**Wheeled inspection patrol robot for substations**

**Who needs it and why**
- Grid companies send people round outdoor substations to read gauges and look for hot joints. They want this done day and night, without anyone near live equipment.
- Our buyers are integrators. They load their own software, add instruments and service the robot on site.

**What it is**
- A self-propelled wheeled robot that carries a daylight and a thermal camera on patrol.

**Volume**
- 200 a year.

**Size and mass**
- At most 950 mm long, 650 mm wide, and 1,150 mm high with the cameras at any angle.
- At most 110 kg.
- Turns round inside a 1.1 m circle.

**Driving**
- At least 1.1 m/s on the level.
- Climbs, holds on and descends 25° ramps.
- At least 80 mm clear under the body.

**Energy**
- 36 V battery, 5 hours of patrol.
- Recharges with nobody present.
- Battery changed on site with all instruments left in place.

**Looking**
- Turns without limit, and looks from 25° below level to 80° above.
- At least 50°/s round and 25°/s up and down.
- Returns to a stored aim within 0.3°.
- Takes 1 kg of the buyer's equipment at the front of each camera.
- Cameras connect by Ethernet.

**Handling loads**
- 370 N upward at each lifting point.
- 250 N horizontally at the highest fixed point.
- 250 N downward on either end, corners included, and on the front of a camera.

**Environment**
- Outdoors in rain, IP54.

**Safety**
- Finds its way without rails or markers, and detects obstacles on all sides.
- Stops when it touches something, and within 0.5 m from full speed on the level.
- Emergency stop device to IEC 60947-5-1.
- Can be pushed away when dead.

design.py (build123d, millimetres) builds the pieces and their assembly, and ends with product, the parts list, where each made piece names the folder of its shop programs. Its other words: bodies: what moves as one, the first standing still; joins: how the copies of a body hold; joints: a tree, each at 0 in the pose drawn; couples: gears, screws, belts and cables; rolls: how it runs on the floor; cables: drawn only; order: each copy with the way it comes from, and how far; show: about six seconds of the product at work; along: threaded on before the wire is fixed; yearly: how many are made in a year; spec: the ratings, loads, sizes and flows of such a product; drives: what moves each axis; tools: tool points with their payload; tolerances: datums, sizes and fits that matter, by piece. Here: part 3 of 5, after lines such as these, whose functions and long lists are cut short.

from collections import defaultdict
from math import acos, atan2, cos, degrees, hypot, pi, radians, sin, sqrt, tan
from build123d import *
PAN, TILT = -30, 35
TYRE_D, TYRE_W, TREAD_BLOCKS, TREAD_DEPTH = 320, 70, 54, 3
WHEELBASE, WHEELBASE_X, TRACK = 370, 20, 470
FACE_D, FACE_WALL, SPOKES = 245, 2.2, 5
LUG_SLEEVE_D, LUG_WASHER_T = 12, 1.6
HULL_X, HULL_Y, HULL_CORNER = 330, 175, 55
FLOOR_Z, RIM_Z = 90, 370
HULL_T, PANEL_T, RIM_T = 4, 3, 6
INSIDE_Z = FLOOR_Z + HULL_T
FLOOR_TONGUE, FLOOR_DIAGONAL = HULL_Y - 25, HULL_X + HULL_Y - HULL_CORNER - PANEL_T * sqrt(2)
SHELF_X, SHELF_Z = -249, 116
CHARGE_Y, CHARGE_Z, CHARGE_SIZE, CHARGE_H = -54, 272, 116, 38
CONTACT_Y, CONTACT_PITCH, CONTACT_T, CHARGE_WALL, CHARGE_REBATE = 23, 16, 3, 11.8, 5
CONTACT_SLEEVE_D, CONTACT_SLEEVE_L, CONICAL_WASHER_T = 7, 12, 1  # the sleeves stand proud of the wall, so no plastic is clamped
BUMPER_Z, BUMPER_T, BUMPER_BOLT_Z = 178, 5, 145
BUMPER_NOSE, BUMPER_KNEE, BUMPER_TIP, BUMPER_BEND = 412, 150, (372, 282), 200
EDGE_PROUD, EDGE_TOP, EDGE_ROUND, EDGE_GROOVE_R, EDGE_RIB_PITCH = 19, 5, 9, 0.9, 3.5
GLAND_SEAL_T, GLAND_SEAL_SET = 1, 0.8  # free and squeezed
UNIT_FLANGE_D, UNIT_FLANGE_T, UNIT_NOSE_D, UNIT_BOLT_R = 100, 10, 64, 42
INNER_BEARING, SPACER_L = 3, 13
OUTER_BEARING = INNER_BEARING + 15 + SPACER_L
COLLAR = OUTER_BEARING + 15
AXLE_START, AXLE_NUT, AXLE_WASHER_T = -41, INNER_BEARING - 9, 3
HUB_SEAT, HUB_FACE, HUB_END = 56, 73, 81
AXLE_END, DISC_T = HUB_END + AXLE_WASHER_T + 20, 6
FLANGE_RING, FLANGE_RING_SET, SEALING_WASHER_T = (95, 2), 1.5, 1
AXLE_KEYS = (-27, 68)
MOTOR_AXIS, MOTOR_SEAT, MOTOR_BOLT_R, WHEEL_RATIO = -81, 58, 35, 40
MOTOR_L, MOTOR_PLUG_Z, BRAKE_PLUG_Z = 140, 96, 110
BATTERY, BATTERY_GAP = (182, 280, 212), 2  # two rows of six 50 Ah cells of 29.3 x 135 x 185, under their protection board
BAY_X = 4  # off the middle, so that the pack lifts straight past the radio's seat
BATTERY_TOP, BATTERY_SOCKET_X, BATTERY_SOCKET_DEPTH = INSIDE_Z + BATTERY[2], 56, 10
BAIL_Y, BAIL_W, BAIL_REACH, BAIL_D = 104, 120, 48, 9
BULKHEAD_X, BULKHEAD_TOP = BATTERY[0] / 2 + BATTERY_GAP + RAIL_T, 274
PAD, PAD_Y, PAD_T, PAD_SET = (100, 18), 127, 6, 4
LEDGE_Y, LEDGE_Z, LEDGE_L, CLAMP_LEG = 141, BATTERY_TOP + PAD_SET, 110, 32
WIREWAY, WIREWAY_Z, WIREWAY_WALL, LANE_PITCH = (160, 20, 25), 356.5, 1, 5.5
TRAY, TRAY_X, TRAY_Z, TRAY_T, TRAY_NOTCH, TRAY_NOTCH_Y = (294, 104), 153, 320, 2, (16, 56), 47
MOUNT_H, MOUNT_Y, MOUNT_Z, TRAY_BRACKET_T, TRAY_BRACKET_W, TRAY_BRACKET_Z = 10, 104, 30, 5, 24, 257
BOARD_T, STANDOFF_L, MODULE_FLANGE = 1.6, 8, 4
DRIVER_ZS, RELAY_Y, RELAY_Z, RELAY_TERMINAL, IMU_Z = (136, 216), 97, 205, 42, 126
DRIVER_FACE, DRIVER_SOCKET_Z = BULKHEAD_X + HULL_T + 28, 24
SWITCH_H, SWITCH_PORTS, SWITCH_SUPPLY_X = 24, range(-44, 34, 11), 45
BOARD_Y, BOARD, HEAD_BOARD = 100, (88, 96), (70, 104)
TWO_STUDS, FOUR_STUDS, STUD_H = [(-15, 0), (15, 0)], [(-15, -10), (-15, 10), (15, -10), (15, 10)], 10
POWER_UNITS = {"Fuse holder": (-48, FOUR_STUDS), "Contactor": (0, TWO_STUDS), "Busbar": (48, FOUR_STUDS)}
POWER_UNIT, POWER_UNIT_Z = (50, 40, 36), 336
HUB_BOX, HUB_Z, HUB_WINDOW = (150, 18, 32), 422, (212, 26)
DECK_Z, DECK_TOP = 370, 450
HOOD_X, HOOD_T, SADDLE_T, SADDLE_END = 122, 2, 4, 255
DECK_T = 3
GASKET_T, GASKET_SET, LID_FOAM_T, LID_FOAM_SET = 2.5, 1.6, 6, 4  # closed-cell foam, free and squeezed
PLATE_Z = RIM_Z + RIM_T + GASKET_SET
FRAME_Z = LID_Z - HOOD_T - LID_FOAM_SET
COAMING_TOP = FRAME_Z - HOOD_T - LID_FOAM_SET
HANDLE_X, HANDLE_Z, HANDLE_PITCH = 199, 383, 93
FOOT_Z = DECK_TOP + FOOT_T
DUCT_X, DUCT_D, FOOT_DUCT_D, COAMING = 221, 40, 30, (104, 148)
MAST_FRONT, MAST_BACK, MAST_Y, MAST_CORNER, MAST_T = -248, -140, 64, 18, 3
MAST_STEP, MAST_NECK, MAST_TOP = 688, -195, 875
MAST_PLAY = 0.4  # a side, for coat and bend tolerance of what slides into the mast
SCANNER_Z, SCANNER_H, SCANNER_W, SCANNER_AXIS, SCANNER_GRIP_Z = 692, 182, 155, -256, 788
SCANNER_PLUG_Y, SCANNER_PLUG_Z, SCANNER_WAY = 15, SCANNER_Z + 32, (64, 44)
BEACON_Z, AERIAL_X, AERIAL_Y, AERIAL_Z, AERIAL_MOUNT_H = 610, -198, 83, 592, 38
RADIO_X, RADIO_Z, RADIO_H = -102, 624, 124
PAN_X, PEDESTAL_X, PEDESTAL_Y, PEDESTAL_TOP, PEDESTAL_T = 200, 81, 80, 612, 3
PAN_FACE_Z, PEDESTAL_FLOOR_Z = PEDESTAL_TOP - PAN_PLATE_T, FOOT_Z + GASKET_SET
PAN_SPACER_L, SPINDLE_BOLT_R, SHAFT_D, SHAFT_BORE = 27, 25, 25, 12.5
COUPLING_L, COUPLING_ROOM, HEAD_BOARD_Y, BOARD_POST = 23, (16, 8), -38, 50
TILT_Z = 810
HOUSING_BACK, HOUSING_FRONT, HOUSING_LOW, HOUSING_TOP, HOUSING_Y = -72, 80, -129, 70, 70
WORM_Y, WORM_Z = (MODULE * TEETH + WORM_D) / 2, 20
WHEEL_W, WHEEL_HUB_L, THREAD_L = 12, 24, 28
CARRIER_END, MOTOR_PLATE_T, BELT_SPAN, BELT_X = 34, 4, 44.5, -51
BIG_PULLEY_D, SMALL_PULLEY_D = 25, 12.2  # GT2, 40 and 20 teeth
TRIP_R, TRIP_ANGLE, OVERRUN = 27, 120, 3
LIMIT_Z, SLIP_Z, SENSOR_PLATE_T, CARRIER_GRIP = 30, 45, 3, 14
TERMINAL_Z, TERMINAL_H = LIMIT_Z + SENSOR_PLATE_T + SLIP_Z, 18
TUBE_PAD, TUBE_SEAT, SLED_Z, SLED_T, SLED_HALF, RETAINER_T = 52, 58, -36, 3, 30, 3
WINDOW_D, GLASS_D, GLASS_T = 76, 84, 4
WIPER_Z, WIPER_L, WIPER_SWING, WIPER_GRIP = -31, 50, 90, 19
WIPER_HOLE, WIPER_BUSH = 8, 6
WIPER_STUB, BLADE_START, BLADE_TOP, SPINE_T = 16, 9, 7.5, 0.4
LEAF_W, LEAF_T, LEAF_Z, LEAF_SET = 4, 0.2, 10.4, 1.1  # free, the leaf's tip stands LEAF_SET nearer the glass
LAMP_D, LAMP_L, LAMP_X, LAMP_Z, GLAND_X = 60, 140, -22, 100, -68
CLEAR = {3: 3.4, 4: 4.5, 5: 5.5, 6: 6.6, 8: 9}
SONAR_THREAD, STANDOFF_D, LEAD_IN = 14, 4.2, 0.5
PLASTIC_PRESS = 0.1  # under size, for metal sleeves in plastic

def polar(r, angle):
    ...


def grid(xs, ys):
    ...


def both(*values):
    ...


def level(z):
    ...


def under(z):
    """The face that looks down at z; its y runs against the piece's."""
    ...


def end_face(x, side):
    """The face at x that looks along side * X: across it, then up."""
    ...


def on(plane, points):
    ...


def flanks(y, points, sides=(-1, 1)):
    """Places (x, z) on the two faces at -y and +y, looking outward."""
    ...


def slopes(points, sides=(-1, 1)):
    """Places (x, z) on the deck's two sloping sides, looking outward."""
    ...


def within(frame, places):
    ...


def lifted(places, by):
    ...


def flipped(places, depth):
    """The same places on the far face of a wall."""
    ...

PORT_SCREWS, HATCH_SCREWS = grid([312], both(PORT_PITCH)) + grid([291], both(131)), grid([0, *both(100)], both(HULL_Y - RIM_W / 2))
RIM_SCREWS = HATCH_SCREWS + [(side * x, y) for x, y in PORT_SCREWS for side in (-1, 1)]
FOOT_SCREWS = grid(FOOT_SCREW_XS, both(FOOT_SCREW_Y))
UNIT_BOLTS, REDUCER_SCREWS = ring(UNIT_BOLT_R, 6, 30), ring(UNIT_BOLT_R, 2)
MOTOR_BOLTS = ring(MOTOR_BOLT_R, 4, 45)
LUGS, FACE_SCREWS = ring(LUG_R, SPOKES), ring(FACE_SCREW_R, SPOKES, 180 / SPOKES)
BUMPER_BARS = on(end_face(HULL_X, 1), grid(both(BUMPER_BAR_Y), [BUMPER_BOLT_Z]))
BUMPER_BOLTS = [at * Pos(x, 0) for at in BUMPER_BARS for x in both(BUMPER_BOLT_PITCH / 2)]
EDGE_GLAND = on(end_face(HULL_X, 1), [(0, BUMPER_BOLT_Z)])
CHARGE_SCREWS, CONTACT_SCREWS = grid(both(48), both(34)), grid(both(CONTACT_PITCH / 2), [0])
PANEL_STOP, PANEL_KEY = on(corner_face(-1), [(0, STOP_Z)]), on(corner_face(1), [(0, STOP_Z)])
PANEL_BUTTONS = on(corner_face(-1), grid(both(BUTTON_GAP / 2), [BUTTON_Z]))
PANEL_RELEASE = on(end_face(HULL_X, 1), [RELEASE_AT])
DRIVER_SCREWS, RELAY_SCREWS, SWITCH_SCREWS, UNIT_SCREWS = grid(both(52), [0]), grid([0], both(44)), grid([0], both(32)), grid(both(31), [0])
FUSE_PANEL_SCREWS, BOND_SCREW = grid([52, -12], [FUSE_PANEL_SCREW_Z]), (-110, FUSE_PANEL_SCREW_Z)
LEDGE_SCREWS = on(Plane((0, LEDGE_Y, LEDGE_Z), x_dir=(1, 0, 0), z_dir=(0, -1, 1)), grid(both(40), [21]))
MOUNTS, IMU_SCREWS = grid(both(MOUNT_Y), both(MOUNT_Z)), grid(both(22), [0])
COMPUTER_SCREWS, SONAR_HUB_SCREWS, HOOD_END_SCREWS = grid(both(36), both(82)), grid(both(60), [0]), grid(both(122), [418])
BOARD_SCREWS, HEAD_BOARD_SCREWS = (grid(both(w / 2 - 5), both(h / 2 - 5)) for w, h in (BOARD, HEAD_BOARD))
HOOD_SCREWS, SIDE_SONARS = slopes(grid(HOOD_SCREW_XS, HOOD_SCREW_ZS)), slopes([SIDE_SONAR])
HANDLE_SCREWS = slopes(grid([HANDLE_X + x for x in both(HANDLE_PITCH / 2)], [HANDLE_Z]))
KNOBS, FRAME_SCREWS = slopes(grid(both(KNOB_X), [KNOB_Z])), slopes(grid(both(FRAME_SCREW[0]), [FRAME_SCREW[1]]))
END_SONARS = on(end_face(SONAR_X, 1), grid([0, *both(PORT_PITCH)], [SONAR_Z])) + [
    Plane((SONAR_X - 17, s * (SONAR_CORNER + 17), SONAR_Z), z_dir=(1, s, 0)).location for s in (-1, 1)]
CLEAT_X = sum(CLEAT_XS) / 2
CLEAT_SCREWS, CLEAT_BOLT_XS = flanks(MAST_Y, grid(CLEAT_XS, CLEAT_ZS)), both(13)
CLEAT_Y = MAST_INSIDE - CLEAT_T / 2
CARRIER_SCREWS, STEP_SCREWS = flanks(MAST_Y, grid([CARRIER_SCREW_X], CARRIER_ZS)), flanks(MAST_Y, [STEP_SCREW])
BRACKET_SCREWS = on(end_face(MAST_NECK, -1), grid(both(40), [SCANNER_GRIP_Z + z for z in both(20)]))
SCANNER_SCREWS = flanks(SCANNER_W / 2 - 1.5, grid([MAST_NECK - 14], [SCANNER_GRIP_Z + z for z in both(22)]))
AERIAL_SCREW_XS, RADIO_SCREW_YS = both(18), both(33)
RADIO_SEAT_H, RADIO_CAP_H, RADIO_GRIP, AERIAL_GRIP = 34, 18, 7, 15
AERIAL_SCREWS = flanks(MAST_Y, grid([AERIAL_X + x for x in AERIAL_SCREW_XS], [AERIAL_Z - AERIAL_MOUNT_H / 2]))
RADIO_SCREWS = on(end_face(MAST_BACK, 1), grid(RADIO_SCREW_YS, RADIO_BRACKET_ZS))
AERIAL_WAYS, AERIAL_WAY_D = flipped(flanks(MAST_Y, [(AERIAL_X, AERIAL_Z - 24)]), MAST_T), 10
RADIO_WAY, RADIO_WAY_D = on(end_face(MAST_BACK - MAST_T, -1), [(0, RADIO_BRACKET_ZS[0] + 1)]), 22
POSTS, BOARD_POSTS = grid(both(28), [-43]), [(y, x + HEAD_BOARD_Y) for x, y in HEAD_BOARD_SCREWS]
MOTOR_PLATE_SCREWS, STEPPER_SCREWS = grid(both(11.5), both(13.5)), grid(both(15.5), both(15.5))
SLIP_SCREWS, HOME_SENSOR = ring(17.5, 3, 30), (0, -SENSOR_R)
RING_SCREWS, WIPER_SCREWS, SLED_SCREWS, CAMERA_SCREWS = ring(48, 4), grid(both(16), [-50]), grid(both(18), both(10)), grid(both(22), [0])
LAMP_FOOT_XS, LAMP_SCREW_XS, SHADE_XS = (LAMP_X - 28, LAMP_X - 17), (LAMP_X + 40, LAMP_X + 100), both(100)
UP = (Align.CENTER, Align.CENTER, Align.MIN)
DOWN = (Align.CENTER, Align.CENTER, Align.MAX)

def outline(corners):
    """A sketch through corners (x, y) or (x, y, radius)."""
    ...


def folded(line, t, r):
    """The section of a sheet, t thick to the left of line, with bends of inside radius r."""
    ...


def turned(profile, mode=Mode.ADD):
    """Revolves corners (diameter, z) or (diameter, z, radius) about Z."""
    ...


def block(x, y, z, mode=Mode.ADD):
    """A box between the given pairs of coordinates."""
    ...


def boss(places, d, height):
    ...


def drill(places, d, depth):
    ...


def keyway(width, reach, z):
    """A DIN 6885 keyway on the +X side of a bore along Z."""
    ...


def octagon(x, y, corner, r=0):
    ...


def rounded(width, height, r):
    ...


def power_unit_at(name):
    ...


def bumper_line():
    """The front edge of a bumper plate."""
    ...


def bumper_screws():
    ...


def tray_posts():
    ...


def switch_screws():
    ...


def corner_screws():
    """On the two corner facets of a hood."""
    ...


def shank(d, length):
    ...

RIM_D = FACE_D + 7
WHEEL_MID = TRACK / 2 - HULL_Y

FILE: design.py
def make_tyre():
    """Drawn solid, without its tube and valve"""
    w, shoulder = TYRE_W / 2, TYRE_D - 9
    with BuildPart() as tyre:
        turned([(RIM_D, 4 - w), (RIM_D + 26, -w, 25), (shoulder, 2 - w, 9), (TYRE_D, -12, 60), (TYRE_D, 12, 60), (shoulder, w - 2, 9), (RIM_D + 26, w, 25), (RIM_D, w - 4)])
        for z, d in ((-15, TYRE_D - 2), (0, TYRE_D), (15, TYRE_D - 2)):
            turned([(d - 2 * TREAD_DEPTH, z - 1.2), (d + 4, z - 1.2), (d + 4, z + 1.2), (d - 2 * TREAD_DEPTH, z + 1.2)], Mode.SUBTRACT)
        sipes = []
        for side in (-1, 1):
            inner = [(TYRE_D / 2 - 2.5, 0), (TYRE_D / 2 + 2, 0), (TYRE_D / 2 + 2, side * 15), (TYRE_D / 2 - 3.5, side * 15)]
            outer = [(TYRE_D / 2 - 3.5, side * 15), (TYRE_D / 2 + 2, side * 15), (TYRE_D / 2 + 2, side * (w + 1)), (TYRE_D / 2 - 15, side * (w + 1)), (TYRE_D / 2 - 6.5, side * (w - 8))]
            for row, shift in ((inner, 0.25 + side * 0.25), (outer, 0.25 - side * 0.25)):
                sipe = extrude(Plane.XZ * outline(row), 1.7, both=True, mode=Mode.PRIVATE)
                sipes += [Rot(0, 0, 360 * (k + shift) / TREAD_BLOCKS) * sipe for k in range(TREAD_BLOCKS)]
        add(sipes, mode=Mode.SUBTRACT)
    return tyre.part


def make_wheel_rim():
    w, disc = TYRE_W / 2 - 4, HUB_FACE - WHEEL_MID
    with BuildPart() as rim:
        turned([(40, disc), (FACE_D - 6, disc), (FACE_D - 6, -w - 2), (RIM_D + 4, -w - 2), (RIM_D + 4, -w - 0.7), (RIM_D, -w), (RIM_D, w), (RIM_D + 4, w + 0.7), (RIM_D + 4, w + 2),
                (FACE_D + 1, w + 2), (FACE_D + 1, disc + DISC_T), (40, disc + DISC_T)])
        drill(on(level(disc + DISC_T), LUGS), LUG_SLEEVE_D - PLASTIC_PRESS, DISC_T)
        drill(on(level(disc + DISC_T), FACE_SCREWS), CLEAR[3], DISC_T)
    return rim.part


MOTOR_FACE = Plane((MOTOR_SEAT, 0, MOTOR_AXIS), x_dir=(0, 1, 0), z_dir=(1, 0, 0))
INPUT_SCREW = on(end_face(-12, -1), [(0, -20)])


def make_reducer():
    """Right-angle planetary reducer; its pilot ring retains the axle's bearings"""
    with BuildPart() as case:
        turned([(0, -50), (66, -50), (66, -18), (UNIT_FLANGE_D, -18), (UNIT_FLANGE_D, -HULL_T), (51.97, -HULL_T), (51.97, INNER_BEARING - 0.5), (51, INNER_BEARING),
                (44, INNER_BEARING), (44, -8), (0, -8)])
        extrude(MOTOR_FACE * rounded(62, 62, 5), -MOTOR_SEAT - 31)
        drill([Pos(0, 0, -8)], 32.2, 89)
        drill([Pos(0, 0, -23.9)], 40.2, 12.2)  # its bearings locate the output
        drill([MOTOR_FACE.location], 50, 4)
        drill([MOTOR_FACE.location], 25, MOTOR_SEAT)
        drill(on(level(-HULL_T), UNIT_BOLTS), 6, 14)
        drill(on(level(-HULL_T), REDUCER_SCREWS), 4, 14)
        drill(on(MOTOR_FACE, MOTOR_BOLTS), 5, 14)
        drill(lifted(within(MOTOR_FACE.location, INPUT_SCREW), 19), 6, 21)  # for the key of the input's set screw
    return case.part


def make_reducer_output():
    with BuildPart() as sleeve:
        turned([(0, -96), (32, -96), (32, -36), (40, -36), (40, -24), (32, -24), (32, -9), (21, -9), (20, -9.5), (20, -44), (0, -44)])
        keyway(6, 12.8, (-44, -9))
    return sleeve.part


def make_reducer_input():
    with BuildPart() as sleeve:
        turned([(0, 16.5 - MOTOR_SEAT), (24, 16.5 - MOTOR_SEAT), (24, -5), (14, -5), (14, -32), (0, -32)])
        keyway(5, 9.3, (-32, -5))
        drill(INPUT_SCREW, 5, 7)
    return sleeve.part


def make_servo_motor():
    """60 mm frame with brake and encoder"""
    with BuildPart() as motor:
        extrude(rounded(60, 60, 4), 8)
        extrude(level(8) * octagon(30, 30, 18, 2), MOTOR_L - 28)
        boss([Pos(0, 0, MOTOR_L - 20)], 54, 20)
        boss([Pos(0, 0, -3)], 49.97, 3)
        block(both(10), (-42, -28), (MOTOR_PLUG_Z - 12, BRAKE_PLUG_Z + 6))  # sockets of motor, encoder and brake
        drill([under(-3).location], 14.2, 40)
        drill(on(level(8), MOTOR_BOLTS), CLEAR[5], 8)
    return motor.part


def make_servo_shaft():
    with BuildPart() as shaft:
        boss([Pos(0, 0, -30)], 14, 66)
        block((4, 9), both(2.5), (-28, -8))
    return shaft.part

def make_safety_edge():
    """Pressure-sensitive rubber edge on its rail, ribbed along its top."""
    line = bumper_line()
    with BuildPart() as edge:
        with BuildLine(level(BUMPER_Z)) as path:
            FilletPolyline(*[p[:2] for p in line], radius=BUMPER_BEND)
        start = Vector(*line[0], BUMPER_Z)
        way = (Vector(*line[1][:2], BUMPER_Z) - start).normalized()
        crown = EDGE_PROUD - EDGE_ROUND
        with BuildSketch(mode=Mode.PRIVATE) as section:
            add(outline([(0, EDGE_TOP, 1), (EDGE_PROUD, EDGE_TOP, EDGE_ROUND), (EDGE_PROUD, -19, EDGE_ROUND), (-19, -19, 2), (-19, -BUMPER_T), (0, -BUMPER_T)]))
            with Locations(*[(crown - k * EDGE_RIB_PITCH, EDGE_TOP) for k in (1, 2)]):
                Circle(EDGE_GROOVE_R, mode=Mode.SUBTRACT)
            with Locations((crown, EDGE_TOP - EDGE_ROUND)), PolarLocations(EDGE_ROUND, 3, 90, -3 * degrees(EDGE_RIB_PITCH / EDGE_ROUND)):
                Circle(EDGE_GROOVE_R, mode=Mode.SUBTRACT)
        end = Plane(start, x_dir=(way.Y, -way.X, 0), z_dir=-way)
        sweep(end * section.sketch, path.wire())
        for face in (end, Plane((start.X, -start.Y, start.Z), x_dir=(way.Y, way.X, 0), z_dir=(-way.X, way.Y, 0))):  # the screws of its end caps
            heads = on(face, [(x, -12 * face.y_dir.Z) for x in both(9)])
            drill(heads, 7, 2)
            boss(lifted(heads, -2), 5.5, 1.6)
        drill(on(level(BUMPER_Z - BUMPER_T), bumper_screws()), 4, 10)
    return edge.part


# ---------------------------------------------------------------- bought: electrics and fittings

def flanged_box(size, flange, screws, m):
    """A module on z = 0 with a mounting flange."""
    extrude(rounded(*flange, 3), MODULE_FLANGE)
    extrude(rounded(*size[:2], 3), size[2])
    drill(on(level(MODULE_FLANGE), screws), CLEAR[m], MODULE_FLANGE)


def make_battery():
    """Its keyed socket and two folding handles are sunk into its top"""
    with BuildPart() as pack:
        extrude(rounded(*BATTERY[:2], 8), BATTERY[2])
        extrude(level(BATTERY[2]) * Pos(BATTERY_SOCKET_X, 0) * rounded(24, 68, 4), -BATTERY_SOCKET_DEPTH, mode=Mode.SUBTRACT)
        for y in both(BAIL_Y - BAIL_REACH / 2 - 4):  # with room for fingers under the bar
            extrude(level(BATTERY[2]) * Pos(0, y) * rounded(BAIL_W + BAIL_D + 1, BAIL_REACH + 28, 6), -2 * BAIL_D, mode=Mode.SUBTRACT)
        drill([at for s in (-1, 1) for at in on(end_face(s * (BAIL_W / 2 + 13), s), grid(both(BAIL_Y), [BATTERY[2] - BAIL_D]))], BAIL_D - 2, 9)
    return pack.part


def make_battery_handle():
    """Folded flat; it swings up about X"""
    half = BAIL_W / 2
    with BuildPart() as handle:
        with BuildLine() as path:
            FilletPolyline((-half, 5), (-half, -BAIL_REACH), (half, -BAIL_REACH), (half, 5), radius=14)
        with BuildSketch(Plane(path.wire() @ 0, z_dir=path.wire() % 0)):
            Circle(BAIL_D / 2)
        sweep(path=path.wire())
        boss([end_face(s * half, s).location for s in (-1, 1)], BAIL_D - 2, 12)
    return handle.part


def make_servo_driver():
    with BuildPart() as driver:
        flanged_box((92, 72, 22), (114, 72), DRIVER_SCREWS, 4)
        with Locations(*on(level(22), grid(both(24), [DRIVER_SOCKET_Z]))):  # power and signal sockets
            Box(34, 12, 6, align=UP)
    return driver.part


def make_computer():
    with BuildPart() as computer:
        flanged_box((96, 132, 44), (96, 178), COMPUTER_SCREWS, 4)
        with Locations((0, 0, 44)), GridLocations(1, 12, 1, 10):
            Box(100, 6, 8, align=DOWN, mode=Mode.SUBTRACT)
        block(both(28), both(70), (14, 34))  # sockets
    return computer.part


def make_network_switch():
    with BuildPart() as switch:
        flanged_box((104, 52, SWITCH_H), (104, 76), SWITCH_SCREWS, 4)
        with Locations(*on(level(SWITCH_H), grid(SWITCH_PORTS, [0]))):  # sockets
            Box(9, 12, 8, align=DOWN, mode=Mode.SUBTRACT)
        drill([Pos(SWITCH_SUPPLY_X, 0, SWITCH_H)], 7, 8)  # supply terminal
    return switch.part


def make_wall_unit(depth):
    """Safety relay, edge relay or brake chopper, with its terminals on top"""
    with BuildPart() as unit:
        flanged_box((60, 76, depth), (60, 98), RELAY_SCREWS, 4)
        for side in (-1, 1):
            block((12 * side, 27 * side), (38, RELAY_TERMINAL), (MODULE_FLANGE, depth))
    return unit.part


def make_terminal_block():
    with BuildPart() as terminals:
        flanged_box((44, 18, TERMINAL_H), (70, 18), [(x, 0) for x, _ in POSTS], 5)
    return terminals.part


def make_sonar_hub():
    with BuildPart() as hub:
        extrude(rounded(*HUB_BOX[:2], 3), HUB_BOX[2])
        drill(on(under(0), SONAR_HUB_SCREWS), 3, 6)
        block(both(HUB_BOX[0] / 2 - 4), both(5), (HUB_BOX[2], HUB_BOX[2] + 3))  # sockets
    return hub.part


def make_inertial_unit():
    with BuildPart() as unit:
        flanged_box((34, 38, 15), (52, 38), IMU_SCREWS, 3)
    return unit.part


def make_power_unit(name):
    """Fuse holder, contactor or busbar, with its terminal studs"""
    with BuildPart() as unit:
        flanged_box(POWER_UNIT, (72, 40), UNIT_SCREWS, 4)
        boss(on(level(POWER_UNIT[2]), POWER_UNITS[name][1]), 8, STUD_H)
    return unit.part


def make_stop_button():
    with BuildPart() as button:
        turned([(0, -48), (20, -48), (20, -14), (22, -14), (22, 0), (30, 0), (30, 8), (24, 10), (24, 18), (40, 18), (40, 27, 5), (0, 30)])
    return button.part


def make_push_button():
    with BuildPart() as button:
        turned([(0, -28), (14, -28), (14, -12), (16, -12), (16, 0), (19, 0), (18, 2), (12, 2), (12, 3), (0, 3)])
    return button.part


def make_release_socket():
    """With its screw cap."""
    with BuildPart() as socket:
        turned([(0, -22), (14, -22), (14, -12), (16, -12), (16, 0), (20, 0), (20, 2), (18, 2), (18, 8, 2), (0, 8)])
    return socket.part


def make_isolator():
    with BuildPart() as switch:
        turned([(0, -48), (20, -48), (20, -14), (22, -14), (22, 0), (27, 0), (26, 2), (0, 2)])
        extrude(level(2) * rounded(30, 4, 1.5), 7)
    return switch.part


ISOLATOR_L, ISOLATOR_STUDS = 56, grid([0], both(10))


def make_isolator_block():
    """The contacts; screwed onto the operator from behind, it serves as its nut"""
    with BuildPart() as contacts:
        turned([(22, 0), (46, 0), (46, ISOLATOR_L), (0, ISOLATOR_L), (0, 46), (20.4, 46), (20.4, 12), (22, 12)])
        boss(on(level(ISOLATOR_L), ISOLATOR_STUDS), 8, 6)
    return contacts.part


def make_sonar():
    with BuildPart() as sonar:
        turned([(0, -16), (SONAR_THREAD, -16), (SONAR_THREAD, 0), (18, 0), (17, 1.5), (12, 1.5), (12, 1), (0, 1)])
    return sonar.part


def make_handle():
    half = HANDLE_PITCH / 2
    with BuildPart() as handle:
        with BuildLine(Plane.XZ) as path:
            FilletPolyline((11 - half, -4), (19 - half, 22), (half - 19, 22), (half - 11, -4), radius=16)
        with BuildSketch(Plane(path.wire() @ 0, x_dir=(0, 1, 0), z_dir=path.wire() % 0)):
            Ellipse(9, 4)
        sweep(path=path.wire())
        split(bisect_by=Plane.XY)
        with BuildSketch():
            with Locations(*grid(both(half - 5), [0])):
                SlotOverall(24, 14)
        extrude(amount=3)
        drill(on(level(3), grid(both(half), [0])), CLEAR[5], 3)
    return handle.part


def make_star_knob():
    with BuildPart() as knob:
        with BuildSketch(level(9)) as grip:
            Circle(17.5)
            with PolarLocations(23, 6):
                Circle(8, mode=Mode.SUBTRACT)
            fillet(grip.vertices(), 2.5)
        extrude(amount=11)
        turned([*shank(6, 10), (6, 0), (14, 0), (17, 9), (0, 9)])
        drill([Pos(0, 0, 20)], 14, 1.5)
    return knob.part


SCANNER_TOP, SCANNER_BACK = SCANNER_Z + SCANNER_H, MAST_NECK - 7
SCANNER_SEAM = Plane((-213, 0, SCANNER_TOP), z_dir=(SCANNER_H, 0, -15))


def scanner_gap():
    """The opening through which the beam sweeps."""
    return Plane.XZ * outline([(SCANNER_AXIS - 90, 769), (-231, 769, 24), (-223, 863, 24), (SCANNER_AXIS - 90, 863)])


def make_scanner_cover():
    r = SCANNER_W / 2
    with BuildPart() as cover:
        with BuildSketch(level(SCANNER_Z)):
            with Locations((SCANNER_AXIS, 0)):
                Circle(r)
                Rectangle(SCANNER_BACK - SCANNER_AXIS, SCANNER_W, align=(Align.MIN, Align.CENTER))
        extrude(amount=SCANNER_H)
        fillet(cover.edges().group_by(Axis.Z)[-1].filter_by(lambda e: e.center().X < SCANNER_BACK - 1), 4)
        split(bisect_by=SCANNER_SEAM, keep=Keep.BOTTOM)
        extrude(scanner_gap(), r + 1, both=True, mode=Mode.SUBTRACT)
        chin = [(SCANNER_AXIS + 10, SCANNER_Z - 1), (SCANNER_AXIS - 12, SCANNER_Z - 1), (SCANNER_AXIS - 55, SCANNER_Z + 26, 60), (SCANNER_AXIS - 90, SCANNER_Z + 30), (SCANNER_AXIS - 90, SCANNER_Z - 9), (SCANNER_AXIS + 10, SCANNER_Z - 9)]
        extrude(Plane.XZ * outline(chin), r + 1, both=True, mode=Mode.SUBTRACT)
    return cover.part


def make_scanner_window():
    with BuildPart() as window:
        with BuildPart(Plane((SCANNER_AXIS, 0, 0)), mode=Mode.PRIVATE) as cone:
            turned([(0, 760), (146, 760), (146, 776), (140, 778), (104, 830), (108, 836), (142, 842), (144, 870), (0, 870)])
        add(Pos(SCANNER_AXIS, 0, 0) * cone.part)
        block((SCANNER_AXIS + 12, SCANNER_BACK), both(SCANNER_W / 2 - 4), (760, 870))
        extrude(scanner_gap(), SCANNER_W, both=True, mode=Mode.INTERSECT)
    return window.part


def make_scanner_body():
    with BuildPart() as body:
        block((SCANNER_AXIS, SCANNER_BACK), both(SCANNER_W / 2 - 1.5), (SCANNER_Z + 1, SCANNER_TOP - 2))
        fillet(body.edges().filter_by(Axis.Z).group_by(Axis.X)[-1], 2)
        split(bisect_by=SCANNER_SEAM)
        drill(SCANNER_SCREWS, 5, 10)
        heads = flanks(SCANNER_W / 2 - 1.5, grid([SCANNER_BACK - 6], [SCANNER_Z + z for z in (14, 46, 142, 168)]))
        drill(heads, 7, 2)
        boss(lifted(heads, -2), 5.5, 1.6)
        boss(on(end_face(SCANNER_BACK, 1), grid(both(SCANNER_PLUG_Y), [SCANNER_PLUG_Z])), 12, 8)  # M12 sockets
    return body.part


def make_beacon():
    with BuildPart() as beacon:
        turned([(0, -24), (22, -24), (22, 0), (46, 0), (46, 14), (43, 14), (42, 38, 17), (0, 39)])
    return beacon.part


def make_aerial():
    with BuildPart() as aerial:
        coil = [p for k in range(5) for p in ((4, 44 + 6 * k), (8, 45.5 + 6 * k), (8, 47.5 + 6 * k))]
        turned([(0, -16), (8, -16), (8, 0), (24, 0), (22, 14, 8), (6, 17), (3, 24), (3, 43), *coil, (3, 74), (2.4, 214), (6, 216), (6, 224), (0, 225)])
    return aerial.part


def make_radio():
    with BuildPart() as radio:
        extrude(rounded(48, 44, 8), 12)
        extrude(rounded(44, 40, 6), RADIO_H)
        boss([Pos(0, 0, RADIO_H)], 19.8, 5)
        drill(on(under(0), grid([5], both(10))), 4, 10)
        drill(on(under(0), [(-12, 0)]), 8, 3)  # socket
    return radio.part


def make_stepper():
    """NEMA 17 with encoder; its face is z = 0"""
    with BuildPart() as motor:
        extrude(octagon(21, 21, 4), -60)
        extrude(level(-60) * octagon(19, 19, 6), -16)
        boss([Pos(0, 0, 0)], 22, 2)
        drill([Pos(0, 0, 2)], 5.2, 30)
        drill(on(level(0), STEPPER_SCREWS), 3, 5)
    return motor.part


def make_stepper_shaft():
    with BuildPart() as shaft:
        boss([Pos(0, 0, -27)], 5, 50)
        block((2, 3), both(3), (5, 23), Mode.SUBTRACT)
    return shaft.part


def make_pulley(bore, d, hub):
    """GT2 pulley; the belt's middle is z = 0 and the hub lies toward the bearing"""
    with BuildPart() as pulley:
        turned([(bore, -11), (hub, -11), (hub, -4.5), (d + 4, -4.5), (d + 4, -3.5), (d, -3.5), (d, 3.5), (d + 4, 3.5), (d + 4, 4.5), (bore, 4.5)])
        drill(on(end_face(hub / 2, 1), [(0, -7.75)]), 3, hub / 2)
    return pulley.part


def make_belt():
    """Its teeth and those of its pulleys are not drawn"""
    with BuildPart() as belt:
        for t, mode in ((1.3, Mode.ADD), (0, Mode.SUBTRACT)):
            big, small = BIG_PULLEY_D / 2 + t, SMALL_PULLEY_D / 2 + t
            angle = degrees(acos((big - small) / BELT_SPAN))
            with BuildSketch():
                with BuildLine():
                    a = CenterArc((0, 0), big, angle - 90, 360 - 2 * angle)
                    b = CenterArc((0, -BELT_SPAN), small, -90 - angle, 2 * angle)
                    Line(a @ 1, b @ 0)
                    Line(b @ 1, a @ 0)
                make_face()
            extrude(amount=3, both=True, mode=mode)
    return belt.part


def make_slip_stator():
    with BuildPart() as stator:
        turned([(8.2, 0), (44, 0), (44, 2.5), (22, 2.5), (22, 34), (0, 34), (0, 20), (8.2, 20)])
        drill(on(level(2.5), SLIP_SCREWS), CLEAR[3], 2.5)
    return stator.part


def make_slip_rotor():
    with BuildPart() as rotor:
        turned([(0, -8), (7, -8), (8, -7.5), (8, 19.5), (0, 19.5)])
    return rotor.part


def make_proximity_sensor():
    """Flat inductive sensor; its screw is at the origin"""
    with BuildPart() as sensor:
        block((-4, 15.5), both(4), (0, 6))
        drill([Pos(0, 0, 6)], CLEAR[3], 6)
    return sensor.part


def make_camera(length, lens):
    """Stands on z = 0, its lens on the tube's axis"""
    axis = -SLED_Z - SLED_T
    with BuildPart() as camera:
        extrude(Plane.YZ.offset(40) * Pos(0, axis) * rounded(56, 2 * axis, 4), -length)
        boss(on(end_face(40, 1), [(0, axis)]), lens, 16)
        drill(on(end_face(56, 1), [(0, axis)]), lens - 8, 2)
        drill(on(under(0), CAMERA_SCREWS), 4, 8)
        drill(on(end_face(40 - length, -1), grid(both(13), [axis])), 10, 0.5)  # sockets
    return camera.part


def make_window(wiped):
    with BuildPart() as pane:
        boss([Pos(0, 0, 0)], GLASS_D, GLASS_T)
        if wiped:
            drill([Pos(0, WIPER_Z, GLASS_T)], WIPER_HOLE, GLASS_T)
    return pane.part


def make_wiper_drive():
    """Flat gear motor on two feet behind the window, with a sealed bush through it; z = 0 is the glass, and Z its shaft"""
    feet = [(x, y - WIPER_Z) for x, y in WIPER_SCREWS]
    with BuildPart() as drive:
        extrude(level(-WIPER_GRIP) * Pos(0, -11) * rounded(44, 31, 4), WIPER_GRIP - 5)
        boss(on(level(-5), feet), 7, 5)
        drill(on(level(0), feet), CLEAR[3], WIPER_GRIP)
        boss([Pos(0, 0, -5)], WIPER_BUSH, GLASS_T + 7)
        drill([Pos(0, 0, GLASS_T + 2)], 4.1, GLASS_T + 17)
    return drive.part


def make_wiper_shaft():
    with BuildPart() as shaft:
        turned([(0, -14.5), (4, -14.5), (4, 12), (3.4, 12.5), (0, 12.5)])
        block((1.5, 3), both(3), (6.5, 13), Mode.SUBTRACT)
    return shaft.part


def make_wiper_leaf():
    """Moulded into the arm and riveted to the middle of the blade's spine, which it presses on the glass with 0.6 N"""
    middle, low = (BLADE_START + WIPER_L) / 2, BLADE_TOP + SPINE_T
    with BuildPart() as leaf:
        section = folded([(WIPER_STUB / 2, LEAF_Z), (WIPER_STUB + 1, LEAF_Z), (middle - 1, low), (middle + 1.5, low)], LEAF_T, 2)
        extrude(Plane.YZ * section, LEAF_W / 2, both=True)
    return leaf.part


def make_wiper_arm():
    """Pressed on the shaft's flat; it points along +Y."""
    with BuildPart() as arm:
        turned([(3.96, 6.5), (10, 6.5), (9, 13.5, 1.5), (0, 13.5), (0, 12.5), (3.96, 12.5)])
        block((1.5, 3), both(2), (6.5, 12.5))
        extrude(level(9) * outline([(-3.5, 3), (3.5, 3), (3, WIPER_STUB, 0.8), (-3, WIPER_STUB, 0.8)]), 3)
        block(both(LEAF_W / 2), (WIPER_STUB / 2, WIPER_STUB), (LEAF_Z, LEAF_Z + LEAF_T), Mode.SUBTRACT)
    return arm.part


def make_wiper_spine():
    """A steel channel that backs the rubber from end to end"""
    with BuildPart() as spine:
        block(both(1.5 + SPINE_T), (BLADE_START, WIPER_L), (BLADE_TOP - 1.5, BLADE_TOP + SPINE_T))
        block(both(1.5), (BLADE_START, WIPER_L), (0, BLADE_TOP), Mode.SUBTRACT)
    return spine.part


def make_wiper_blade():
    """Its lip is drawn a little into the glass."""
    half = [(0.4, GLASS_T - 0.2), (1.5, BLADE_TOP - 1.5), (1.5, BLADE_TOP)]
    with BuildPart() as blade:
        extrude(Plane.XZ.offset(-BLADE_START) * outline(half + [(-x, z) for x, z in reversed(half)]), BLADE_START - WIPER_L)
    return blade.part


LAMP_AXIS = Plane.YZ.offset(LAMP_X).shift_origin((LAMP_X, 0, LAMP_Z))


def make_lamp():
    """Barrel with a front ring and a rear cap; the flat underneath takes its foot."""
    d, front = LAMP_D, LAMP_L - 32
    with BuildPart() as lamp:
        turned([(0, -12), (12, -12), (14, 0), (d - 4, 0), (d, 2), (d, 22), (d - 3, 22), (d - 3, 23), (d - 1, 23), (d - 1, front - 1), (d - 3, front - 1), (d - 3, front), (d, front),
                (d, LAMP_L - 1), (d - 2, LAMP_L), (d - 9, LAMP_L), (d - 9, LAMP_L - 6), (d - 13, LAMP_L - 6), (12, LAMP_L - 26), (0, LAMP_L - 26)])
        block(both(12), (1 - d / 2, -d), (0, LAMP_L), Mode.SUBTRACT)
        with Locations(*[Rot(0, 0, a) * Pos(d / 2, 0, (23 + front) / 2) for a in (20, 90, 160)]):
            Box(3, 2, front - 24, mode=Mode.SUBTRACT)
        drill(flanks(d / 2 - 1, [(0, x - LAMP_X) for x in LAMP_SCREW_XS], [-1]), 4, 10)
    return lamp.part


def make_lamp_lens():
    with BuildPart() as lens:
        boss([Pos(0, 0, LAMP_L - 6)], LAMP_D - 9, 3)
    return lens.part


# ---------------------------------------------------------------- where each copy sits, what holds it, and the order of assembly

# Every screw and the trip pins go in with medium-strength locking compound, which also seals the threads that pass a wall;
# the tube hubs, the pedestal's cover and the countersunk heads of caps, cheeks, pan plate and charge contacts are bedded in non-setting sealant. Neither is drawn

PLACES, BODIES, JOINS, JOINTS, COUPLES, DRIVES = defaultdict(list), defaultdict(list, chassis=[]), [], [], [], []
SCREW_KINDS = {"Cap": "ISO4762", "Button": "ISO7380", "Sunk": "ISO10642", "Set": "ISO4026"}
SCREW_PIECES = {}
X, Y, Z = (1, 0, 0), (0, 1, 0), (0, 0, 1)
HOME, TURNED = Location(), Rot(0, 0, 180)
ENDS = (HOME, TURNED)
BAY = Pos(BAY_X, 0, 0)
HEAD_WALL, MAST_WALL = (BAY * end * end_face(BULKHEAD_X + HULL_T, 1).location for end in ENDS)  # the bulkheads' outer faces
DRIVERS = [wall * Pos(0, z) for wall in (HEAD_WALL, MAST_WALL) for z in DRIVER_ZS]
WALL_UNITS = {"Safety relay": HEAD_WALL * Pos(RELAY_Y, RELAY_Z), "Edge relay": HEAD_WALL * Pos(-RELAY_Y, RELAY_Z), "Brake chopper": MAST_WALL * Pos(-RELAY_Y, RELAY_Z)}
IMU_AT, TRAY_AT = HEAD_WALL * Pos(RELAY_Y, IMU_Z), end_face(TRAY_X, -1).location * Pos(0, TRAY_Z)
SWITCH_AT = TRAY_AT * Rot(0, 0, 90)
MOTION_BOARD_AT, POWER_BOARD_AT = (TRAY_AT * Pos(x, 0, STANDOFF_L - TRAY_T) for x in both(BOARD_Y))


def fit(piece, places, body="chassis"):
    """Adds copies of a piece to a body, and gives their names."""
    first = len(PLACES[piece])
    PLACES[piece] += places if isinstance(places, list) else [places]
    names = [f"{piece}-{k + 1}" for k in range(first, len(PLACES[piece]))]
    BODIES[body] += names
    return names


def point(at, *local):
    return [round(v, 4) for v in (at * Pos(*local)).position]


def way(at, local, by=1):
    return [round(by * (a - b), 6) for a, b in zip((at * Pos(*local)).position, at.position)]


def put(copies, direction=Z, travel=0):
    return {"put": copies, "from": list(direction), "travel": travel} if travel else {"put": copies}


def group(name, steps, direction, travel):
    return [{"group": name, "steps": steps}, put(["@" + name], direction, travel)]


def join(copies, to, how):
    JOINS.extend([copy, other, how] for copy in copies for other in to)
    return copies


def inserted(piece, places, travel, body="chassis", into=None, how="press"):
    """Copies that go in along their own axes: one step for each direction."""
    steps = defaultdict(list)
    for at in places:
        steps[tuple(round(v, 4) + 0 for v in way(at, Z))] += join(fit(piece, at, body), into or [], how)
    return [put(copies, direction, travel) for direction, copies in steps.items()]


def screws(kind, d, length, places, body="chassis", deep=0):
    name = f"{kind} screw M{d}x{length}"
    SCREW_PIECES[name] = {"bought": f"{SCREW_KINDS[kind]} M{d}x{length}", "finish": "stainless steel"}
    return inserted(name, places, length + deep + 1, body)


def clinched(d, places, wall, sheet):
    """Self-clinching nuts, pressed in behind a sheet's holes."""
    return inserted(f"Clinch nut M{d}", flipped(places, wall), 4, into=sheet)


def from_above(steps, out=45):
    """The same steps for copies that are lowered into the hull first."""
    return [{"put": step["put"], "path": [[out * v for v in step["from"]], [0, 0, 300]]} for step in steps]


def bearing(number, at, inner_body, outer_body, shaft, housing):
    return join(fit(f"Bearing {number} inner", at, inner_body), shaft, "press") + join(fit(f"Bearing {number} outer", at, outer_body), housing, "press")


def hinge(name, parent, at, axis, **more):
    JOINTS.append({"name": name, "type": "hinge", "on": parent, "moves": name, "at": point(at, 0, 0, 0), "axis": list(axis), **more})


def bay_side(points):
    """Places on the mast-end bulkhead, looking into the bay."""
    return flipped(within(MAST_WALL, on(level(0), points)), HULL_T)


def hull_steps():
    """The hull is TIG welded and coated, then fitted out."""
    hull = fit("Hull", HOME)
    walls = join(fit("Bulkhead", lifted([HEAD_WALL, MAST_WALL], -HULL_T)), hull, "weld")
    head_panel, mast_panel = join(fit("Head panel", HOME), hull, "weld"), join(fit("Mast panel", TURNED), hull, "weld")
    shelf = join(fit("Shelf", Pos(SHELF_X, 0, 0)), hull, "weld")
    rails = join(fit("Battery rail", [BAY * Rot(0, 0, 90 * k) * Pos(BATTERY[k % 2] / 2 + BATTERY_GAP, 0, INSIDE_Z) for k in range(4)]), hull, "weld")
    JOINS.extend([*pair, "weld"] for pair in zip(rails[::2], walls))
    computer = Pos(SHELF_X, 0, SHELF_Z)
    steps = [put(hull), *group("shelf", [put(shelf), *clinched(4, within(computer, on(level(0), COMPUTER_SCREWS)), PANEL_T, shelf)], Z, 300), put(walls[:1], Z, 300),
             put(join(fit("Tray bracket", on(level(0), grid([0], both(MOUNT_Y)))), walls[:1], "weld"), Z, 130),
             *group("mast bulkhead", [put(walls[1:]), *clinched(5, bay_side([*FUSE_PANEL_SCREWS, BOND_SCREW]), HULL_T, walls[1:])], Z, 300), put(rails, Z, 300)]
    for end, panel in zip(ENDS, (head_panel, mast_panel)):
        corners = [end * Pos(HULL_X - HULL_CORNER, side * FLOOR_TONGUE, FLOOR_Z) * Rot(0, 0, 45 * side - 45) for side in (-1, 1)]
        ledge = join(fit("Ledge", BAY * end), hull, "weld")
        steps += group(ledge[0].lower(), [put(ledge), *clinched(5, within(BAY * end, LEDGE_SCREWS), PANEL_T, ledge)], Z, 100)
        steps.append(put(join(fit("Floor gusset", corners), hull + panel, "weld"), way(end, X), 30))
        steps += group(panel[0].lower(), [put(panel), *inserted("Bumper bar", within(end, flipped(BUMPER_BARS, PANEL_T)), 10, into=panel, how="weld")], way(end, X), 80)
    steps.append(put(join(fit("Rim", Pos(0, 0, RIM_Z)), hull + head_panel + mast_panel, "weld"), Z, 20))
    for end in ENDS:
        steps += inserted("Gland seal", within(end, lifted(EDGE_GLAND, (GLAND_SEAL_SET - GLAND_SEAL_T) / 2)), 10)
        steps += inserted("Lead gland", within(end, lifted(EDGE_GLAND, GLAND_SEAL_SET)), 10) + from_above(inserted("Gland nut", within(end, flipped(EDGE_GLAND, PANEL_T)), 10))
    steps += module("Computer", computer, COMPUTER_SCREWS, 4, 10)
    steps += inserted("Release socket", PANEL_RELEASE, 30) + inserted("Panel nut M16", flipped(PANEL_RELEASE, PANEL_T), 30)
    charge = Plane((-HULL_X, CHARGE_Y, CHARGE_Z), x_dir=(0, -1, 0), z_dir=(-1, 0, 0)).location
    contacts = within(charge, flanks(CHARGE_SIZE / 2, [(y, CHARGE_H / 2 - 2) for y in both(CONTACT_Y)], [-1]))
    studs = [at * Pos(*p) for at in contacts for p in CONTACT_SCREWS]
    sleeves, box = flipped(studs, CONTACT_SLEEVE_L), fit("Charge block", charge)
    # Contact, sleeve, cable lug, conical washer and nut are clamped metal to metal
    steps += group("charge block", [put(box), *inserted("Contact sleeve", lifted(studs, -CONTACT_SLEEVE_L), 14, into=box),
                                    *inserted("Charge contact", contacts, 10), *screws("Sunk", 4, 25, lifted(studs, CONTACT_T)),
                                    *[{"put": fit(piece, lifted(sleeves, by)), "path": [[0, 0, 12], [30, 0, 0]]} for piece, by in (("Conical washer M4", 0), ("Terminal nut M4", CONICAL_WASHER_T))],
                                    put(fit("Charge gasket", charge * Pos(0, 0, (GASKET_SET - GASKET_T) / 2)), X, 10)], (-1, 0, 0), 50)
    steps += from_above(screws("Cap", 5, 16, within(charge, flipped(on(level(0), CHARGE_SCREWS), PANEL_T))))
    for piece, nut, places in (("Stop button", "Panel nut M22", PANEL_STOP), ("Isolator", "Isolator block", PANEL_KEY), ("Push button", "Panel nut M16", PANEL_BUTTONS)):
        steps += inserted(piece, within(TURNED, places), 52) + inserted(nut, within(TURNED, flipped(places, PANEL_T)), 50)
    units = [*[("Servo driver", at, DRIVER_SCREWS, 4) for at in DRIVERS], ("Inertial unit", IMU_AT, IMU_SCREWS, 3), *[(*item, RELAY_SCREWS, 4) for item in WALL_UNITS.items()]]
    for piece, at, holes, d in units:
        out = 70 if at.position.X > 0 else 45  # past the tray's brackets
        lowered, *screwed = module(piece, at, holes, d, 8, out)
        steps += [lowered, *from_above(screwed, out)]
    for end in ENDS:
        wireway = join(fit("Wireway", BAY * end * Pos(0, HULL_Y - HULL_T - WIREWAY[1] / 2, WIREWAY_Z)), hull, "glue")
        steps += from_above([put(wireway, way(end, Y, -1), 10)])
    return steps + from_above(screws("Button", 5, 10, bay_side([BOND_SCREW])))


def module(piece, at, holes, d, length, out=8):
    """A unit that is lowered into place and screwed down by its flange."""
    return [{"put": fit(piece, at), "path": [way(at, Z, out), [0, 0, 300]]}, *screws("Button", d, length, within(at, on(level(MODULE_FLANGE), holes)))]


def axle_steps(name, frame, turn):
    """Geared motor inside the wall, axle unit outside it, then hub, wheel and face."""
    at, rotor = frame.location, name + " rotor"
    spun, out, inward = at * Rot(0, 0, turn), way(at, Z), way(at, Z, -1)
    motor_at = at * MOTOR_FACE.location
    case, output, sun = fit("Reducer", at), fit("Reducer output", spun, name), fit("Reducer input", motor_at, rotor)
    housing, axle = fit("Bearing housing", at), fit("Axle", spun, name)
    keys = [fit("Key 6x6x18", spun * Pos(6.5, 0, z), name) for z in AXLE_KEYS]
    motor, shaft = fit("Servo motor", motor_at), fit("Servo shaft", motor_at, rotor)
    tyre, rim = (fit(piece, spun * Pos(0, 0, WHEEL_MID), name) for piece in ("Tyre", "Wheel rim"))
    face = spun * Pos(0, 0, HUB_FACE + DISC_T)
    lugs = within(face, on(level(0), LUGS))  # their preload goes through steel sleeves, not through the rim
    hinge(name, "chassis", at, Y)
    hinge(rotor, "chassis", motor_at, Z)
    COUPLES.append({"follows": rotor, "drive": name, "ratio": WHEEL_RATIO * out[1], "between": sun + output, "unit": True})
    # 1.27 N m x 40 x 0.9 = 46 at 3000 rpm; the drivers allow 11 A for good and 14 A, the reducer's rating, at the peak
    DRIVES.append({"joint": name, "by": motor + shaft, "rated": 36, "peak": 45, "speed": 450, "brake": True})
    unit = [put(housing), put(bearing(6205, at * Pos(0, 0, OUTER_BEARING), name, "chassis", axle, housing), inward, 55), put(axle, out, 100),
            put(join(fit("Seal 30x42x7", at * Pos(0, 0, COLLAR + 1)), housing, "press"), out, 60),  # over a fitting cone on the hub seat, which leads its lip onto the collar
            put(fit("Axle ring", at * Pos(0, 0, OUTER_BEARING - SPACER_L)), inward, 80), put(fit("Short sleeve", at * Pos(0, 0, OUTER_BEARING - SPACER_L), name), inward, 80),
            put(bearing(6205, at * Pos(0, 0, INNER_BEARING), name, "chassis", axle, housing), inward, 65),
            put(fit("Locknut KMK5", spun * Pos(0, 0, INNER_BEARING) * Rot(180, 0, 0), name), inward, 50), put(join(keys[0] + keys[1], axle, "press"), way(spun, X), 60),
            put(fit("O-ring 95x2", at * Pos(0, 0, FLANGE_RING_SET / 2)), inward, 50)]
    geared = [put(case + output + sun), put(motor + shaft, Z, 40), *screws("Cap", 5, 20, within(motor_at, on(level(8), MOTOR_BOLTS))),
              *screws("Set", 5, 5, within(motor_at, INPUT_SCREW), rotor, 22)]
    return [{"group": name + " drive", "steps": geared}, {"put": [f"@{name} drive"], "path": [way(at, Z, -28), [0, 0, 300]]},
            *screws("Sunk", 4, 12, within(at, on(level(0), REDUCER_SCREWS))), *group(name + " axle", unit, out, 50),
            *inserted("Sealing washer", within(at, on(level(UNIT_FLANGE_T), UNIT_BOLTS)), 50), *screws("Cap", 6, 25, within(at, on(level(UNIT_FLANGE_T + SEALING_WASHER_T), UNIT_BOLTS))),
            put(fit("Hub", spun, name), out, 40), put(fit("Axle washer", spun * Pos(0, 0, HUB_END), name), out, 25),  # anti-fretting paste on the seat; the hub's end faces are bare and dry
            put(fit("Axle nut M16", spun * Pos(0, 0, HUB_END + AXLE_WASHER_T), name), out, 22),  # 90 N m, with the hub held by a bar on its M8 holes
            *group(name + " rim", [put(tyre + rim), *inserted("Lug sleeve", lifted(lugs, -DISC_T), 30, name, rim)], out, 70),
            *inserted("Lug washer", lugs, 20, name), *screws("Button", 8, 20, lifted(lugs, LUG_WASHER_T), name),
            put(fit("Wheel face", face, name), out, 20), *screws("Cap", 3, 16, within(face, on(level(FACE_WALL), FACE_SCREWS)), name)]


def bumper_steps(piece, end):
    at = Pos(WHEELBASE_X, 0, 0) * end
    plate = fit(piece, at)
    parts = [put(plate), put(join(fit("Bumper rib", at), plate, "weld"), (0, 0, -1), 50), put(fit("Safety edge", at), way(at, X), 60),
             *screws("Button", 4, 12, within(at, on(level(BUMPER_Z), bumper_screws())))]
    return [*group(piece.lower(), parts, way(at, X), 60), *screws("Button", 6, 16, within(end, lifted(BUMPER_BOLTS, BUMPER_T)))]


def board_steps(piece, at, holes):
    return [put(fit(piece, at), way(at, Z), 30), *screws("Button", 3, 6, within(at, on(level(BOARD_T), holes)))]

def panel_steps():
    """Fuse panel and tray are built on the bench, and go in after the geared motors, on either side of the empty bay."""
    fuses = [put(fit("Fuse panel", HOME)), *[step for name in POWER_UNITS for step in module(name, power_unit_at(name), UNIT_SCREWS, 4, 8)]]
    tray = fit("Tray", TRAY_AT * Pos(0, 0, -TRAY_T))
    on_tray = [put(tray), *clinched(4, within(TRAY_AT, on(level(0), switch_screws())), TRAY_T, tray),
               *inserted("Standoff M3x8", within(TRAY_AT, on(level(-TRAY_T), tray_posts())), 12, into=tray), *module("Network switch", SWITCH_AT, SWITCH_SCREWS, 4, 8)]
    mounts = within(TRAY_AT, on(level(0), MOUNTS))
    return [*group("fuse panel", fuses, Z, 130), *from_above(screws("Button", 5, 12, lifted(bay_side(FUSE_PANEL_SCREWS), HULL_T))),
            *from_above(inserted("Rubber mount", lifted(mounts, -TRAY_T - MOUNT_H), 10)), *group("tray", on_tray, Z, 120), *from_above(screws("Button", 4, 6, mounts)),
            *from_above(board_steps("Motion board", MOTION_BOARD_AT, BOARD_SCREWS) + board_steps("Power board", POWER_BOARD_AT, BOARD_SCREWS), 20)]


def battery_steps():
    """The pack goes in last, the way it is changed: from the side over the open hatch, and straight down. One plug and two clamps hold it."""
    pack = fit("Battery", BAY * Pos(0, 0, INSIDE_Z)) + fit("Battery handle", [BAY * end * Pos(0, BAIL_Y, BATTERY_TOP - BAIL_D) for end in ENDS])
    steps = [{"put": pack, "path": [[0, 0, FRAME_Z + 2 - INSIDE_Z], [0, -450, 0]]}]
    for end in ENDS:
        clamp = fit("Battery clamp", BAY * end)
        pad = join(fit("Battery pad", BAY * end * Pos(0, PAD_Y, LEDGE_Z - (PAD_T + PAD_SET) / 2)), clamp, "glue")
        steps += [{"group": clamp[0].lower(), "steps": [put(clamp), put(pad, (0, 0, -1), 10)]},
                  {"put": ["@" + clamp[0].lower()], "path": [[0, 0, 4], way(end, Y, -60), [0, 0, 150]]},
                  *screws("Cap", 5, 12, within(BAY * end, lifted(LEDGE_SCREWS, PANEL_T)), deep=120)]
    return steps


def deck_steps():
    """Plate, coaming, ribs, saddles and sonar brackets are one TIG weldment; each hood is another, with its seams dressed flush."""
    plate = fit("Deck plate", Pos(0, 0, PLATE_Z))
    coaming = join(fit("Coaming", list(ENDS)), plate, "weld")
    join(coaming[:1], coaming[1:], "weld")
    welding, fitting, hoods = [put(plate), *[put([half], Z, 40) for half in coaming]], [], []
    for piece, x in zip(("Mast duct seal", "Head duct seal"), both(DUCT_X)):
        fitting.append(put(join(fit(piece, Pos(x, 0, PLATE_Z + DECK_T)), plate, "snap"), (0, 0, -1), 10))
    for k, end in enumerate(ENDS):
        ribs = join(fit("Deck rib", [end * end_face(x, 1).location for x in (HOOD_X, SADDLE_END - SADDLE_T)]), plate, "weld")
        saddle, hood = join(fit("Saddle", end), ribs, "weld"), fit("Hood", end)
        nuts = clinched(5, within(end, HANDLE_SCREWS + on(level(DECK_TOP), FOOT_SCREWS)), HOOD_T + SADDLE_T, saddle)
        welding += [put(ribs, Z, 80), *group(f"saddle {k + 1}", [put(saddle), *nuts], Z, 90), put(join(fit("Sonar bracket", end), plate, "weld"), Z, 80)]
        fitting += inserted("Sonar", within(end, END_SONARS), 20)
        hoods += group(f"hood {k + 1}", [put(hood), put(join(fit("Hood top", end * Pos(0, 0, DECK_TOP - HOOD_T)), hood, "weld"), Z, 10)], Z, 100)
        hoods += screws("Button", 3, 6, within(end, HOOD_SCREWS + corner_screws())) + inserted("Sonar", within(end, SIDE_SONARS), 20)
        hoods += inserted("Handle", within(end, slopes([(HANDLE_X, HANDLE_Z)])), 20) + screws("Button", 5, 12, within(end, lifted(HANDLE_SCREWS, 3)))
    return [put(fit("Deck gasket", Pos(0, 0, PLATE_Z - (GASKET_T + GASKET_SET) / 2)), Z, 20), *inserted("Gasket stop", on(level(PLATE_Z - GASKET_SET), RIM_SCREWS), 10),
            *group("deck", welding + fitting + hoods, Z, 30)]


def hub_steps(end):
    """All leads of a deck end hang out of the rib's window. They are plugged to the hub over the hatch, and it slides in on its cover."""
    face = end * end_face(HOOD_X, -1).location
    cover, hub = fit("Hood end", face), end * end_face(HOOD_X, 1).location * Pos(0, HUB_Z)
    parts = [put(cover), put(fit("Sonar hub", hub), way(end, X), 10), *screws("Button", 3, 6, within(hub, on(under(-HOOD_T), SONAR_HUB_SCREWS)))]
    return [*group(cover[0].lower(), parts, way(end, X, -1), 90), *screws("Button", 3, 6, within(face, on(level(HOOD_T), HOOD_END_SCREWS)))]


def closing_steps():
    """The deck is screwed down through its ports and its open middle; then come hatch frame, sonar hubs, battery and lid."""
    frame, lid, deck = fit("Hatch frame", HOME), fit("Lid", HOME), level(PLATE_Z + DECK_T)
    upper = join(fit("Lid gasket", Pos(0, 0, FRAME_Z - (LID_FOAM_T - LID_FOAM_SET) / 2)), lid, "glue")
    lower = join(fit("Lid gasket", Pos(0, 0, COAMING_TOP + LID_FOAM_SET - LID_FOAM_T)), frame, "glue")
    ported = [{"put": step["put"], "path": [[0, 0, 60], way(end, X, 200)]} for end in ENDS for step in screws("Button", 5, 10, within(end, on(deck, PORT_SCREWS)))]
    return [*ported, *screws("Button", 5, 10, on(deck, HATCH_SCREWS), deep=45),
            {"group": "hatch", "steps": [put(frame), *clinched(6, KNOBS, HOOD_T, frame), put(lower, (0, 0, -1), 60)]},
            {"put": ["@hatch"], "path": [[0, 0, 100], [-8, 0, 0], [0, -450, 0]]}, *screws("Button", 3, 6, FRAME_SCREWS),
            *hub_steps(HOME), *hub_steps(TURNED), *battery_steps(),
            *group("lid", [put(lid), put(upper, (0, 0, -1), 60)], Z, 100), *inserted("Star knob", lifted(KNOBS, HOOD_T), 14)]


def mast_steps():
    plate = fit("Mast foot", TURNED * Pos(0, 0, DECK_TOP))
    foot = [put(plate), *inserted("Mast foot seal", [Pos(-DUCT_X, 0, FOOT_Z)], 12, into=plate, how="snap"), put(fit("Cleat", on(level(FOOT_Z), grid([CLEAT_X], both(CLEAT_Y)))), Z, 10),
            *screws("Sunk", 6, 20, on(under(DECK_TOP), grid([CLEAT_X + x for x in CLEAT_BOLT_XS], both(CLEAT_Y))))]
    mast, step, carrier, beacon = fit("Mast", HOME), fit("Mast step", HOME), fit("Scanner carrier", HOME), on(end_face(MAST_FRONT, -1), [(0, BEACON_Z)])
    column = [put(mast), *clinched(4, AERIAL_SCREWS + RADIO_SCREWS, MAST_T, mast), put(join(fit("Mast front", HOME), mast, "weld"), (-1, 0, 0), 30), *inserted("Beacon", beacon, 30),
              {"put": fit("Panel nut M22", flipped(beacon, MAST_T)), "path": [[30, 0, 0], [0, 0, 300]]},
              *group("mast step", [put(step), *clinched(4, STEP_SCREWS, 2 * MAST_T + MAST_PLAY, step)], Z, 280), *screws("Button", 4, 10, STEP_SCREWS)]
    column += inserted("Aerial grommet", AERIAL_WAYS, 10, into=mast, how="snap")
    for side, turn in ((-1, HOME), (1, TURNED)):
        at = Pos(AERIAL_X, side * MAST_Y, AERIAL_Z) * turn
        column += [put(fit("Aerial mount", at), (0, side, 0), 20), *screws("Cap", 4, 20, within(at, flanks(AERIAL_GRIP, grid(AERIAL_SCREW_XS, [-AERIAL_MOUNT_H / 2]), [-1])))]
    radio = [put(fit("Radio seat", Pos(MAST_BACK, 0, RADIO_Z - RADIO_SEAT_H))), put(fit("Radio", Pos(RADIO_X, 0, RADIO_Z)), Z, 10),
             *screws("Cap", 4, 40, on(under(RADIO_Z - RADIO_SEAT_H), grid([RADIO_X + 5], both(10)))), put(fit("Radio cap", Pos(MAST_BACK, 0, RADIO_Z + RADIO_H)), Z, 10)]
    top = [put(carrier), put(join(fit("Mast cap", Pos(0, 0, MAST_TOP - MAST_T)), carrier, "weld"), Z, 10),
           *clinched(5, BRACKET_SCREWS, MAST_T, carrier), *clinched(4, CARRIER_SCREWS, 2 * MAST_T + MAST_PLAY, carrier)]
    column += [*inserted("Radio grommet", RADIO_WAY, 10, into=mast, how="snap"), *group("radio", radio, X, 20), *screws("Cap", 4, 12, lifted(RADIO_SCREWS, RADIO_GRIP)),
               *group("mast top", top, Z, 240), *screws("Button", 4, 10, CARRIER_SCREWS),
               put(fit("Scanner bracket", HOME), (-1, 0, 0), 70), *screws("Button", 5, 10, lifted(BRACKET_SCREWS, MAST_T)),
               put(fit("Scanner body", HOME) + fit("Scanner cover", HOME) + fit("Scanner window", HOME), (-1, 0, 0), 70), *screws("Button", 5, 10, lifted(SCANNER_SCREWS, MAST_T))]
    return [*group("mast foot", foot, Z, 20), *screws("Sunk", 5, 16, within(TURNED, on(level(FOOT_Z), FOOT_SCREWS))), *group("mast", column, Z, 100), *screws("Button", 5, 12, CLEAT_SCREWS),
            *inserted("Aerial", on(level(AERIAL_Z), grid([AERIAL_X], both(AERIAL_Y))), 20)]


PAN_DRIVE = Plane((PAN_X, 0, PAN_FACE_Z), x_dir=Y, z_dir=(0, 0, -1)).location
HEAD_BOARD_AT = PAN_DRIVE * Pos(0, HEAD_BOARD_Y, SLIP_Z + SENSOR_PLATE_T + BOARD_POST) * Rot(0, 0, 90)  # its parts look down
HOUSING = Pos(PAN_X, 0, TILT_Z) * Rot(0, 0, PAN)
TILT_DRIVE, IDLE_SIDE = (HOUSING * Plane((0, s * HOUSING_Y, 0), x_dir=X, z_dir=(0, -s, 0)).location for s in (-1, 1))
TUBES = HOUSING * Rot(0, -TILT, 0)
PAN_TURN, TILT_TURN = 270 - TRIP_ANGLE - PAN, 180 - TILT


def worm_wheel_steps(axis, at, shaft, key_z):
    wheel = join(fit("Worm wheel", at * Pos(0, 0, WORM_Z), axis), shaft, "press")
    pin = join(fit("Dowel 6x30", at * Pos(*polar(TRIP_R, TRIP_ANGLE), WORM_Z - WHEEL_W / 2), axis), wheel, "press")
    return wheel, put(join(fit("Key 8x7x16", at * Pos(SHAFT_D / 2 - 4, 0, key_z), axis), shaft, "press"), way(at, X), 12), [put(wheel), put(pin, way(at, Z), 20)]
